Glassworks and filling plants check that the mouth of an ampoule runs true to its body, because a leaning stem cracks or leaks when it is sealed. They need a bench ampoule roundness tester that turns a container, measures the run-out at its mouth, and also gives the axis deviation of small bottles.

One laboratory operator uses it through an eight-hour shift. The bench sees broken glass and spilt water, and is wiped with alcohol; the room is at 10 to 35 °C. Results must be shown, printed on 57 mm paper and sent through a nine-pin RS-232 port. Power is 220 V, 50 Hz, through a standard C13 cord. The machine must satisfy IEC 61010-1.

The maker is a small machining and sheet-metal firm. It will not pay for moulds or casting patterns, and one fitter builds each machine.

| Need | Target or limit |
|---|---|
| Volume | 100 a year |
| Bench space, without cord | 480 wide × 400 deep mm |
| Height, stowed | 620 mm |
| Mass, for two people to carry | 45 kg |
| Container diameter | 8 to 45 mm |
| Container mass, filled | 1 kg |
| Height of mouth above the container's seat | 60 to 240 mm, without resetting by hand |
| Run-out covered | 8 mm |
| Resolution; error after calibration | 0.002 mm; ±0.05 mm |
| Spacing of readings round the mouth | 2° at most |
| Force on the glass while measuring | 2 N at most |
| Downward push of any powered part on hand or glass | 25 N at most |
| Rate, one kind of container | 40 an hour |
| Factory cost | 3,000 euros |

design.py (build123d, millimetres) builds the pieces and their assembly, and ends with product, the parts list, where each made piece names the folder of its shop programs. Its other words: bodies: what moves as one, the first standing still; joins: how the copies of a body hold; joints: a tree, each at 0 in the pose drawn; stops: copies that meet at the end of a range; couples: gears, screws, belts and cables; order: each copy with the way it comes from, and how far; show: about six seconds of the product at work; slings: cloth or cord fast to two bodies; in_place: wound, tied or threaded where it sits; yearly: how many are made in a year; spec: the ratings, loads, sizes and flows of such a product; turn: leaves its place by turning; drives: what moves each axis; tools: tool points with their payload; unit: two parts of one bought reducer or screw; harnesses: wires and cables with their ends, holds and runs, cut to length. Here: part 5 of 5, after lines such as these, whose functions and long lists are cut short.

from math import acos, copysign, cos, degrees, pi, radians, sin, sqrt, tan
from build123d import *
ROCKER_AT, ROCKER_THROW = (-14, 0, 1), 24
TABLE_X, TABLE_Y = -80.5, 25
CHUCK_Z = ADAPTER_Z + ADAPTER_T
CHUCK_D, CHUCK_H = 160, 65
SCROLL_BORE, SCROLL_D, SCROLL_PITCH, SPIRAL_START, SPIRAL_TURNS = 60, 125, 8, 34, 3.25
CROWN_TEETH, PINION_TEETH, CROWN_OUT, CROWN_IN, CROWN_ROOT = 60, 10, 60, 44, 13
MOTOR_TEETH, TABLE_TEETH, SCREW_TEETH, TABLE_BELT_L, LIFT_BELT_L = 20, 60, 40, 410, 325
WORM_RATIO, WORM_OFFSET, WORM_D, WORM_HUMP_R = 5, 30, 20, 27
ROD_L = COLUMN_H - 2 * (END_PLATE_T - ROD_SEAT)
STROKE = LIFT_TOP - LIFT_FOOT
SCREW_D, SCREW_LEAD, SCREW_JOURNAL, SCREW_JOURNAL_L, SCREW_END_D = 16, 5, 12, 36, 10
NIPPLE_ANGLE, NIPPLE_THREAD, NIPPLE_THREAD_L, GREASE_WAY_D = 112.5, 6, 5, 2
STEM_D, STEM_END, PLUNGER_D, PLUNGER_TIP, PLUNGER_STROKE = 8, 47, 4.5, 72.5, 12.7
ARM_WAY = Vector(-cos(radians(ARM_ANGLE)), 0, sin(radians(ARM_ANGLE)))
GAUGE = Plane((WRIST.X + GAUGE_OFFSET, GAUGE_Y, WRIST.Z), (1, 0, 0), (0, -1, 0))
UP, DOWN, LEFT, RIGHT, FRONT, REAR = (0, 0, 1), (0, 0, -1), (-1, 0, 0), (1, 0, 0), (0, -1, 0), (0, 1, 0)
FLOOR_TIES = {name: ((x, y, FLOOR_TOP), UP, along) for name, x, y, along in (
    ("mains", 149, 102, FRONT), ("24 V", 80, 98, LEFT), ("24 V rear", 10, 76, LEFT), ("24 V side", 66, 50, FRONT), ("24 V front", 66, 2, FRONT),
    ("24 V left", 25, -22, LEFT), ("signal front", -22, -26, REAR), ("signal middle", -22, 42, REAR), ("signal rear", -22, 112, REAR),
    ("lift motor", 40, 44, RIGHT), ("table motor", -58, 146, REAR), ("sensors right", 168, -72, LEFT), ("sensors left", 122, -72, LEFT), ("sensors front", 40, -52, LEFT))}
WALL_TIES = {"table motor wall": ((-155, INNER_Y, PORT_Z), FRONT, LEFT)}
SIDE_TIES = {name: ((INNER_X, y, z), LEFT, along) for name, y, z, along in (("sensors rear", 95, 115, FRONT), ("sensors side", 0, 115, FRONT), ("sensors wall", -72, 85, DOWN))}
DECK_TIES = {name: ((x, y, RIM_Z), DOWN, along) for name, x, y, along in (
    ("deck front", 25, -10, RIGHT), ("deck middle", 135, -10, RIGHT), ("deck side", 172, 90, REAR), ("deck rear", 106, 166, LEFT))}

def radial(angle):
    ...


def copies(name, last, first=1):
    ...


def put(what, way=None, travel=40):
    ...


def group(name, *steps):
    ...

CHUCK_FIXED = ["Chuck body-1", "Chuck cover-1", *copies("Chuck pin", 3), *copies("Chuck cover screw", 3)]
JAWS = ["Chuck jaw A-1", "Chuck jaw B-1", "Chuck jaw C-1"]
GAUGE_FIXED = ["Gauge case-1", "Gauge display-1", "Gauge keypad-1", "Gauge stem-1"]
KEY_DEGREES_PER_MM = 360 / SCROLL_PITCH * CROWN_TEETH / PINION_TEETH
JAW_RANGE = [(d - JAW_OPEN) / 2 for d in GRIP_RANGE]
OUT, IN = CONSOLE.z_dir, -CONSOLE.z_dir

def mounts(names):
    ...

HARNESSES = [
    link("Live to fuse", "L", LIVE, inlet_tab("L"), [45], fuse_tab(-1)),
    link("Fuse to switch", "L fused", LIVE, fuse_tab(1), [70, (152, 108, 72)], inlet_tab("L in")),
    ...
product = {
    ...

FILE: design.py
    "couples": [
        {"follows": "worm wheel", "drive": "turntable", "ratio": TABLE_TEETH / MOTOR_TEETH, "between": ["Gearbox pulley-1", "Spindle pulley-1"], "belt": "Table belt-1"},
        {"follows": "table motor", "drive": "worm wheel", "ratio": WORM_RATIO, "between": ["Gearbox worm-1", "Gearbox output-1"], "unit": True},
        {"follows": "lift screw", "drive": "lift", "ratio": -360 / SCREW_LEAD, "between": ["Ball screw-1", "Ball nut-1"], "unit": True},
        {"follows": "lift motor", "drive": "lift screw", "ratio": SCREW_TEETH / MOTOR_TEETH, "between": ["Motor pulley-1", "Screw pulley-1"], "belt": "Lift belt-1"},
        {"follows": "scroll", "drive": "chuck key", "ratio": -PINION_TEETH / CROWN_TEETH, "between": ["Chuck scroll-1", "Chuck pinion-1"]},
        *[{"follows": f"pinion {k}", "drive": "scroll", "ratio": -CROWN_TEETH / PINION_TEETH, "between": [f"Chuck pinion-{k}", "Chuck scroll-1"]} for k in (2, 3)],
        *[{"follows": f"jaw {k}", "drive": "scroll", "ratio": -SCROLL_PITCH / 360, "between": [jaw, "Chuck scroll-1"]} for k, jaw in enumerate(JAWS, 1)],
    ],
    # One bellows folds on its pleats as the other opens, and neither is ever taut
    "slings": [[bellows, "frame", "carriage"] for bellows in copies("Bellows", 2)],
    # Both motors are microstepped. The table's, at 1 A, holds 0.42 N m and runs with 0.25 at 900 r/min; through 15:1 the table has 8 times its rotor's inertia
    # The lift's, at 2 A, holds 0.85 N m and runs with 0.6; its force reaches the carriage upward only
    "drives": [
        {"joint": "turntable", "by": ["Table motor case-1", "Table motor shaft-1"], "rated": 2.8, "peak": 4.7, "speed": 360, "brake": False},
        {"joint": "lift", "by": ["Lift motor case-1", "Lift motor shaft-1"], "rated": 1200, "peak": 1800, "speed": 500 / 60, "brake": True},
    ],
    "tools": [
        {"on": "Chuck body-1", "at": (TABLE_X, TABLE_Y, CHUCK_Z + CHUCK_H), "payload_kg": 3},
        {"on": "Gauge stem-1", "at": tuple(GAUGE.origin - (PLUNGER_TIP, 0, 0)), "payload_kg": 0.15},  # no load, but the measuring force
    ],
    # Supplies
    #   220 V, 1 A at most, by a loose C13 cord: inlet, fuse T2A, two-pole rocker, power supply; earth from the inlet to the wall's stud, then to floor and supply; the deck has a stud of its own
    #   24 V, 4.5 A from the power supply: both stepper drivers and the control board (harness 24 V)
    #   5 V, 3 A from the control board: screen, printer and the drivers' opto inputs
    #   3 V: the indicator's own coin cell
    # Loads and inputs
    #   Table motor, 1 A a phase: Stepper driver-1 (harness Table motor); its step, direction and enable from J2 (Signals)
    #   Lift motor, 2 A a phase: Stepper driver-2 (Lift motor); its step, direction and enable from J3 (Lift steps)
    #   Lift brake, 24 V 4 W, on without current: J10 (24 V, Brake)
    #   Limit sensors, 24 V: J8 and J9 (Sensors, Top limit, Foot limit); they read the yoke's flag, and the upper one is the lift's home
    #   Lift-off sensor, 24 V: J11 (Sensors, Lift-off); dark or cut off, it blocks the lift's downward steps on the board, and the controller sounds the buzzer
    #   The table's home sensor, 24 V: J4 (Sensors, Home)
    #   Screen, 0.6 A: J6 (Screen); printer, 2 A: J7 (Printer)
    #   Indicator: no lead; it sends its readings by Bluetooth to the antenna behind the rear window and the board's radio module (Signals)
    #     A measuring turn is made at 2 r/min, so that its ten readings a second lie 1.2 degrees apart
    #   RS232 port: J5 (Signals)
    "harnesses": HARNESSES,
    "order": [
        put("Housing wall-1"),
        put(copies("Floor rail", 2), DOWN), put(copies("Deck rail", 2), UP), put("Console panel-1", UP, 120),
        put(copies("Screen standoff", 4), OUT), put(copies("Inlet nut", 2), LEFT), put(copies("Hatch nut", 8), FRONT), put(copies("Earth stud", 3, 2), REAR),
        put([*copies("Earth washer", 3, 2), *mounts(WALL_TIES)], FRONT), put(mounts(SIDE_TIES), LEFT),
        put(["Touch screen-1", "Screen board-1"], IN), put(copies("Screen screw", 4), IN, 20), put("Screen gasket-1", OUT), put("Overlay-1", OUT),
        group("stirrup", put("Printer clamp-1"), put(copies("Printer pad", 2), OUT)),
        put(["Printer case-1", "Printer door-1", "Paper roll-1"], OUT, 70), put("@stirrup", IN, 60), put(copies("Printer screw", 2), IN, 20),
        put(["Mains inlet-1", *copies("Inlet pin", 3), "Mains rocker-1"], RIGHT), put(copies("Inlet screw", 2), RIGHT),
        put("Fuse holder-1", REAR), put("Panel nut-1", FRONT), put("Radio window-1", FRONT), put("Antenna-1", FRONT),
        put("Serial port-1", FRONT), put(copies("Serial screw", 2), REAR),
        group("floor",
              put("Floor panel-1"), put([*copies("Foot nut", 4), *copies("Tray nut", 4)], UP), put([*copies("Driver nut", 4), "Earth stud-1"], DOWN),
              put(["Earth washer-1", *mounts(FLOOR_TIES)], UP), put(copies("Foot", 4), DOWN), put(copies("Foot screw", 4), DOWN),
              put(["Power supply-1", *copies("Stepper driver", 2)], UP), put(copies("Supply screw", 2), DOWN), put(copies("Driver screw", 4), UP)),
        put("@floor", DOWN, 60), put(copies("Floor screw", 6), DOWN),
        # The ring terminals go on in turn with these nuts
        put("Earth nut-3", FRONT), put("Earth nut-1", UP), put("Earth nut-2", UP), put(copies("Earth nut", 5, 4), FRONT),
        # The board is plugged in while its tray is held under the floor
        group("tray", put("Board tray-1"), put(copies("Board standoff", 6), DOWN), put("Control board-1", UP), put(copies("Board screw", 6), UP)),
        put("@tray", DOWN, 60), put(copies("Tray screw", 4), DOWN),
        group("spindle unit",
              put("Bearing housing-1"), put(["Spindle bearing outer-1", "Spindle bearing inner-1"], DOWN, 70),
              put(["Outer spacer-1", "Inner spacer-1"], DOWN, 60), put(["Spindle bearing outer-2", "Spindle bearing inner-2"], DOWN),
              put("Bearing cover-1", DOWN), put(copies("Bearing cover screw", 4), DOWN),
              put("Neck seal-1", UP), put("Spindle-1", UP, 130)),  # pressed in with a tube under the lower inner ring
        group("block",
              put("Gauge block-1"), put("Upright-1", UP, 80), put("Upright set screw-1", REAR),
              put("Bellows bar-1", DOWN), put(copies("Bar screw", 2), DOWN), put("Bellows strip-2", UP), put(copies("Strip screw", 4, 3), UP)),
        group("carriage",
              put("Carriage-1"), put(copies("Linear bush", 2), UP, 70), put(copies("Circlip", 2), UP), put(copies("Circlip", 4, 3), DOWN),
              put("@block", FRONT), put(copies("Block screw", 2), REAR, 70),
              put(["Lift-off sensor-1", "Cable clip-1"], REAR), put([*copies("Lift-off screw", 2), "Clip screw-1"], REAR)),
        group("yoke",
              put("Nut yoke-1"), put(copies("Yoke bush", 2), UP), put(["Ball screw-1", "Ball nut-1"], DOWN, 230),
              put(copies("Nut screw", 6), DOWN), put("Grease nipple-1", radial(NIPPLE_ANGLE))),
        group("switch rail", put("Switch rail-1"), put(copies("Limit sensor", 2), FRONT), put(copies("Sensor screw", 4), FRONT)),
        group("column",
              put("Foot plate-1"), put("Cable bush-1", UP), put(["Screw support-1", "Support rings-1"], DOWN), put(copies("Support screw", 4), DOWN),
              put(copies("Guide rod", 2), UP), put(copies("Rod foot screw", 2), DOWN), put(copies("Buffer", 2), UP, ROD_L),
              put("@yoke", UP, 400), put("Screw locknut-1", DOWN), put("@carriage", UP, 230),
              {"put": ["Keeper screw-1"], "path": [(0, 0, -45), (0, 60, 0)]}, {"put": ["Keeper screw-2"], "path": [(0, 0, -45), (0, -90, 0)]},
              put("Switch flag-1", REAR), put(copies("Flag screw", 2), REAR), put(copies("Buffer", 4, 3), UP),
              put(["Head bearing outer-1", "Head bearing inner-1"], UP), put("Head circlip-1", UP), put("Head plate-1", UP),
              put("@switch rail", REAR), put(copies("Rail screw", 2), REAR),
              put("Column cap-1", UP), put([*copies("Rod head screw", 2), *copies("Cap screw", 2)], UP),
              put("Bellows bar-2", FRONT), put(copies("Bar screw", 4, 3), DOWN)),
        group("table drive",
              put(["Gearbox case-1", "Gearbox worm-1", "Gearbox output-1"]), put(["Table motor case-1", "Table motor shaft-1"], LEFT),
              put(copies("Table motor screw", 4), LEFT, 70), put("Table motor bracket-1", UP), put(copies("Gearbox screw", 4), UP),
              put("Gearbox pulley-1", DOWN), put("Pulley set screw-1", RIGHT)),
        group("lift drive",
              put("Lift motor bracket-1"), put(copies("Motor nut", 4), UP), put(["Lift motor case-1", "Lift motor shaft-1"], DOWN),
              put(copies("Motor screw", 4), DOWN, 100), put("Motor pulley-1", UP), put("Pulley set screw-2", LEFT)),
        group("home", put("Home bracket-1"), put(copies("Home nut", 2), RIGHT), put("Home sensor-1", LEFT), put(copies("Home screw", 2), LEFT)),
        *[group(f"cover {k}", put(f"Column cover-{k}"), put(f"Bellows guide-{k}", REAR, 20)) for k in (1, 2)],
        group("deck",
              put("Deck-1"), put(copies("Column dowel", 2), UP), put("Bellows strip-1", UP), put(copies("Strip screw", 2), UP),
              put(["Earth washer-4", "Cable bush-2", *mounts(DECK_TIES)], DOWN), put("Earth tab-1", DOWN), put("Earth screw-1", DOWN),
              put("@spindle unit", DOWN), put(copies("Housing screw", 6), DOWN),
              put("Retaining collar-1", DOWN, 50), put("Spindle key-1", RIGHT), put("Spindle pulley-1", DOWN), put("Home vane-1", DOWN), put("Spindle locknut-1", DOWN),
              put("@column", UP, 60),
              {"put": copies("Column screw", 2), "path": [(0, 0, 40), (-40, 0, 0)]}, {"put": copies("Column screw", 4, 3), "path": [(0, 0, 40), (40, 0, 0)]},
              put("Screw pulley-1", DOWN), put("Pulley set screw-3", RIGHT),
              put("@table drive", REAR, 130), put("@lift drive", DOWN), put(copies("Bracket washer", 7), DOWN), put(copies("Bracket screw", 7), DOWN),
              {"put": ["Table belt-1", "Lift belt-1"], "in_place": "threaded"},
              put("@home", RIGHT), put(copies("Bracket washer", 9, 8), DOWN), put(copies("Bracket screw", 9, 8), DOWN),
              put(copies("Bellows", 2), RIGHT, 100), put("@cover 1", RIGHT, 70), put("@cover 2", LEFT, 70), put(copies("Cover screw", 8), REAR)),
        put("@deck", UP, 150), put(copies("Deck screw", 4), UP),
        # With the deck screwed down, its earth lead and seven plugs are connected through the hatches
        put(copies("Hatch cover", 2), REAR), put(copies("Hatch screw", 8), REAR),
        put("Platter-1", UP), put(copies("Platter screw", 4), UP),
        group("rest", put("Sample rest-1"), put("Rest seal-1", UP), put("Sample post-1", UP)),
        group("chuck",
              put([*CHUCK_FIXED, "Chuck scroll-1", *copies("Chuck pinion", 3), *JAWS]), put("Chuck adapter-1", DOWN), put(copies("Chuck screw", 3), DOWN),
              put("@rest", DOWN, 90)),
        put("@chuck", UP), put(copies("Adapter screw", 6), UP),
        group("gauge", put("Gauge holder-1"), put([*GAUGE_FIXED, "Gauge plunger-1"], RIGHT, 60), put("Contact blade-1", LEFT), put("Holder collar-1", REAR)),
        group("stand",
              put("Draw bolt-1"), put("Clamp sleeve-1", REAR), put("Arm-1", ARM_WAY, 90), put("Swivel clamp-1", REAR), put("Knob bearing-1", REAR),
              put("Clamp knob-1", REAR), put("@gauge", FRONT), put("Thumb nut-1", REAR)),
        put("@stand", UP, 100),
    ],
    "show": [
        {"move": {"mains switch": ROCKER_THROW, "chuck key": 15 * KEY_DEGREES_PER_MM, "clamp knob": 180, "thumb nut": 180}, "seconds": 0.8},
        {"move": {"chuck key": 4 * KEY_DEGREES_PER_MM, "clamp.turn": -8, "clamp.slide": -43, "arm tilt": 15, "gauge tilt": -15}, "seconds": 1},
        {"move": {"clamp knob": 0, "thumb nut": 0}, "seconds": 0.3},
        {"move": {"lift": -95}, "seconds": 1.2},
        {"move": {"turntable": 180, "plunger": 2}, "seconds": 1, "steady": True},
        {"move": {"turntable": 360, "plunger": 0}, "seconds": 1, "steady": True},
        {"move": {"lift": 60}, "seconds": 1.3},
    ],
    "spec": {
        "size": [430, 363, 560],
        "grams": 39000,
        "volts": 220,
        "watts": 100,
        "work": [{"drive": "lift", "by": "motor", "out": "lift", "travel": STROKE, "newtons": 50, "rated": 1200},
                 {"drive": "turntable", "by": "motor", "out": "turntable", "travel": 360, "newtons": 500, "rated": 2800},
                 {"drive": "chuck key", "by": "hand", "out": "jaw 1", "travel": JAW_RANGE[1] - JAW_RANGE[0], "newtons": 30}],
        "loads": [{"on": "Chuck body-1", "newtons": 30, "way": DOWN, "at": (TABLE_X, TABLE_Y, CHUCK_Z + CHUCK_H)},  # a full bottle
                  {"on": "Gauge stem-1", "newtons": 1.5, "way": RIGHT, "at": tuple(GAUGE.origin - (STEM_END, 0, 0))}],  # measuring force
        "mates": [["Chuck adapter-1", "back plate 160"], ["Gearbox case-1", "NEMA 23 mount"], ["Lift motor bracket-1", "NEMA 23 mount"],
                  ["Nut yoke-1", "nut housing 16"], ["Foot plate-1", "FK 12 mount"], ["Spindle-1", "shaft seat 7205"], ["Bearing housing-1", "housing seat 7205"],
                  ["Spindle-1", "keyed shaft 22"], ["Spindle-1", "KM 4 thread"], ["Head plate-1", "housing seat 6000"], ["Carriage-1", "bush seat LME16"],
                  ["Guide rod-1", "rod LM16"], ["Chuck body-1", "plain chuck 160"]],
    },
}
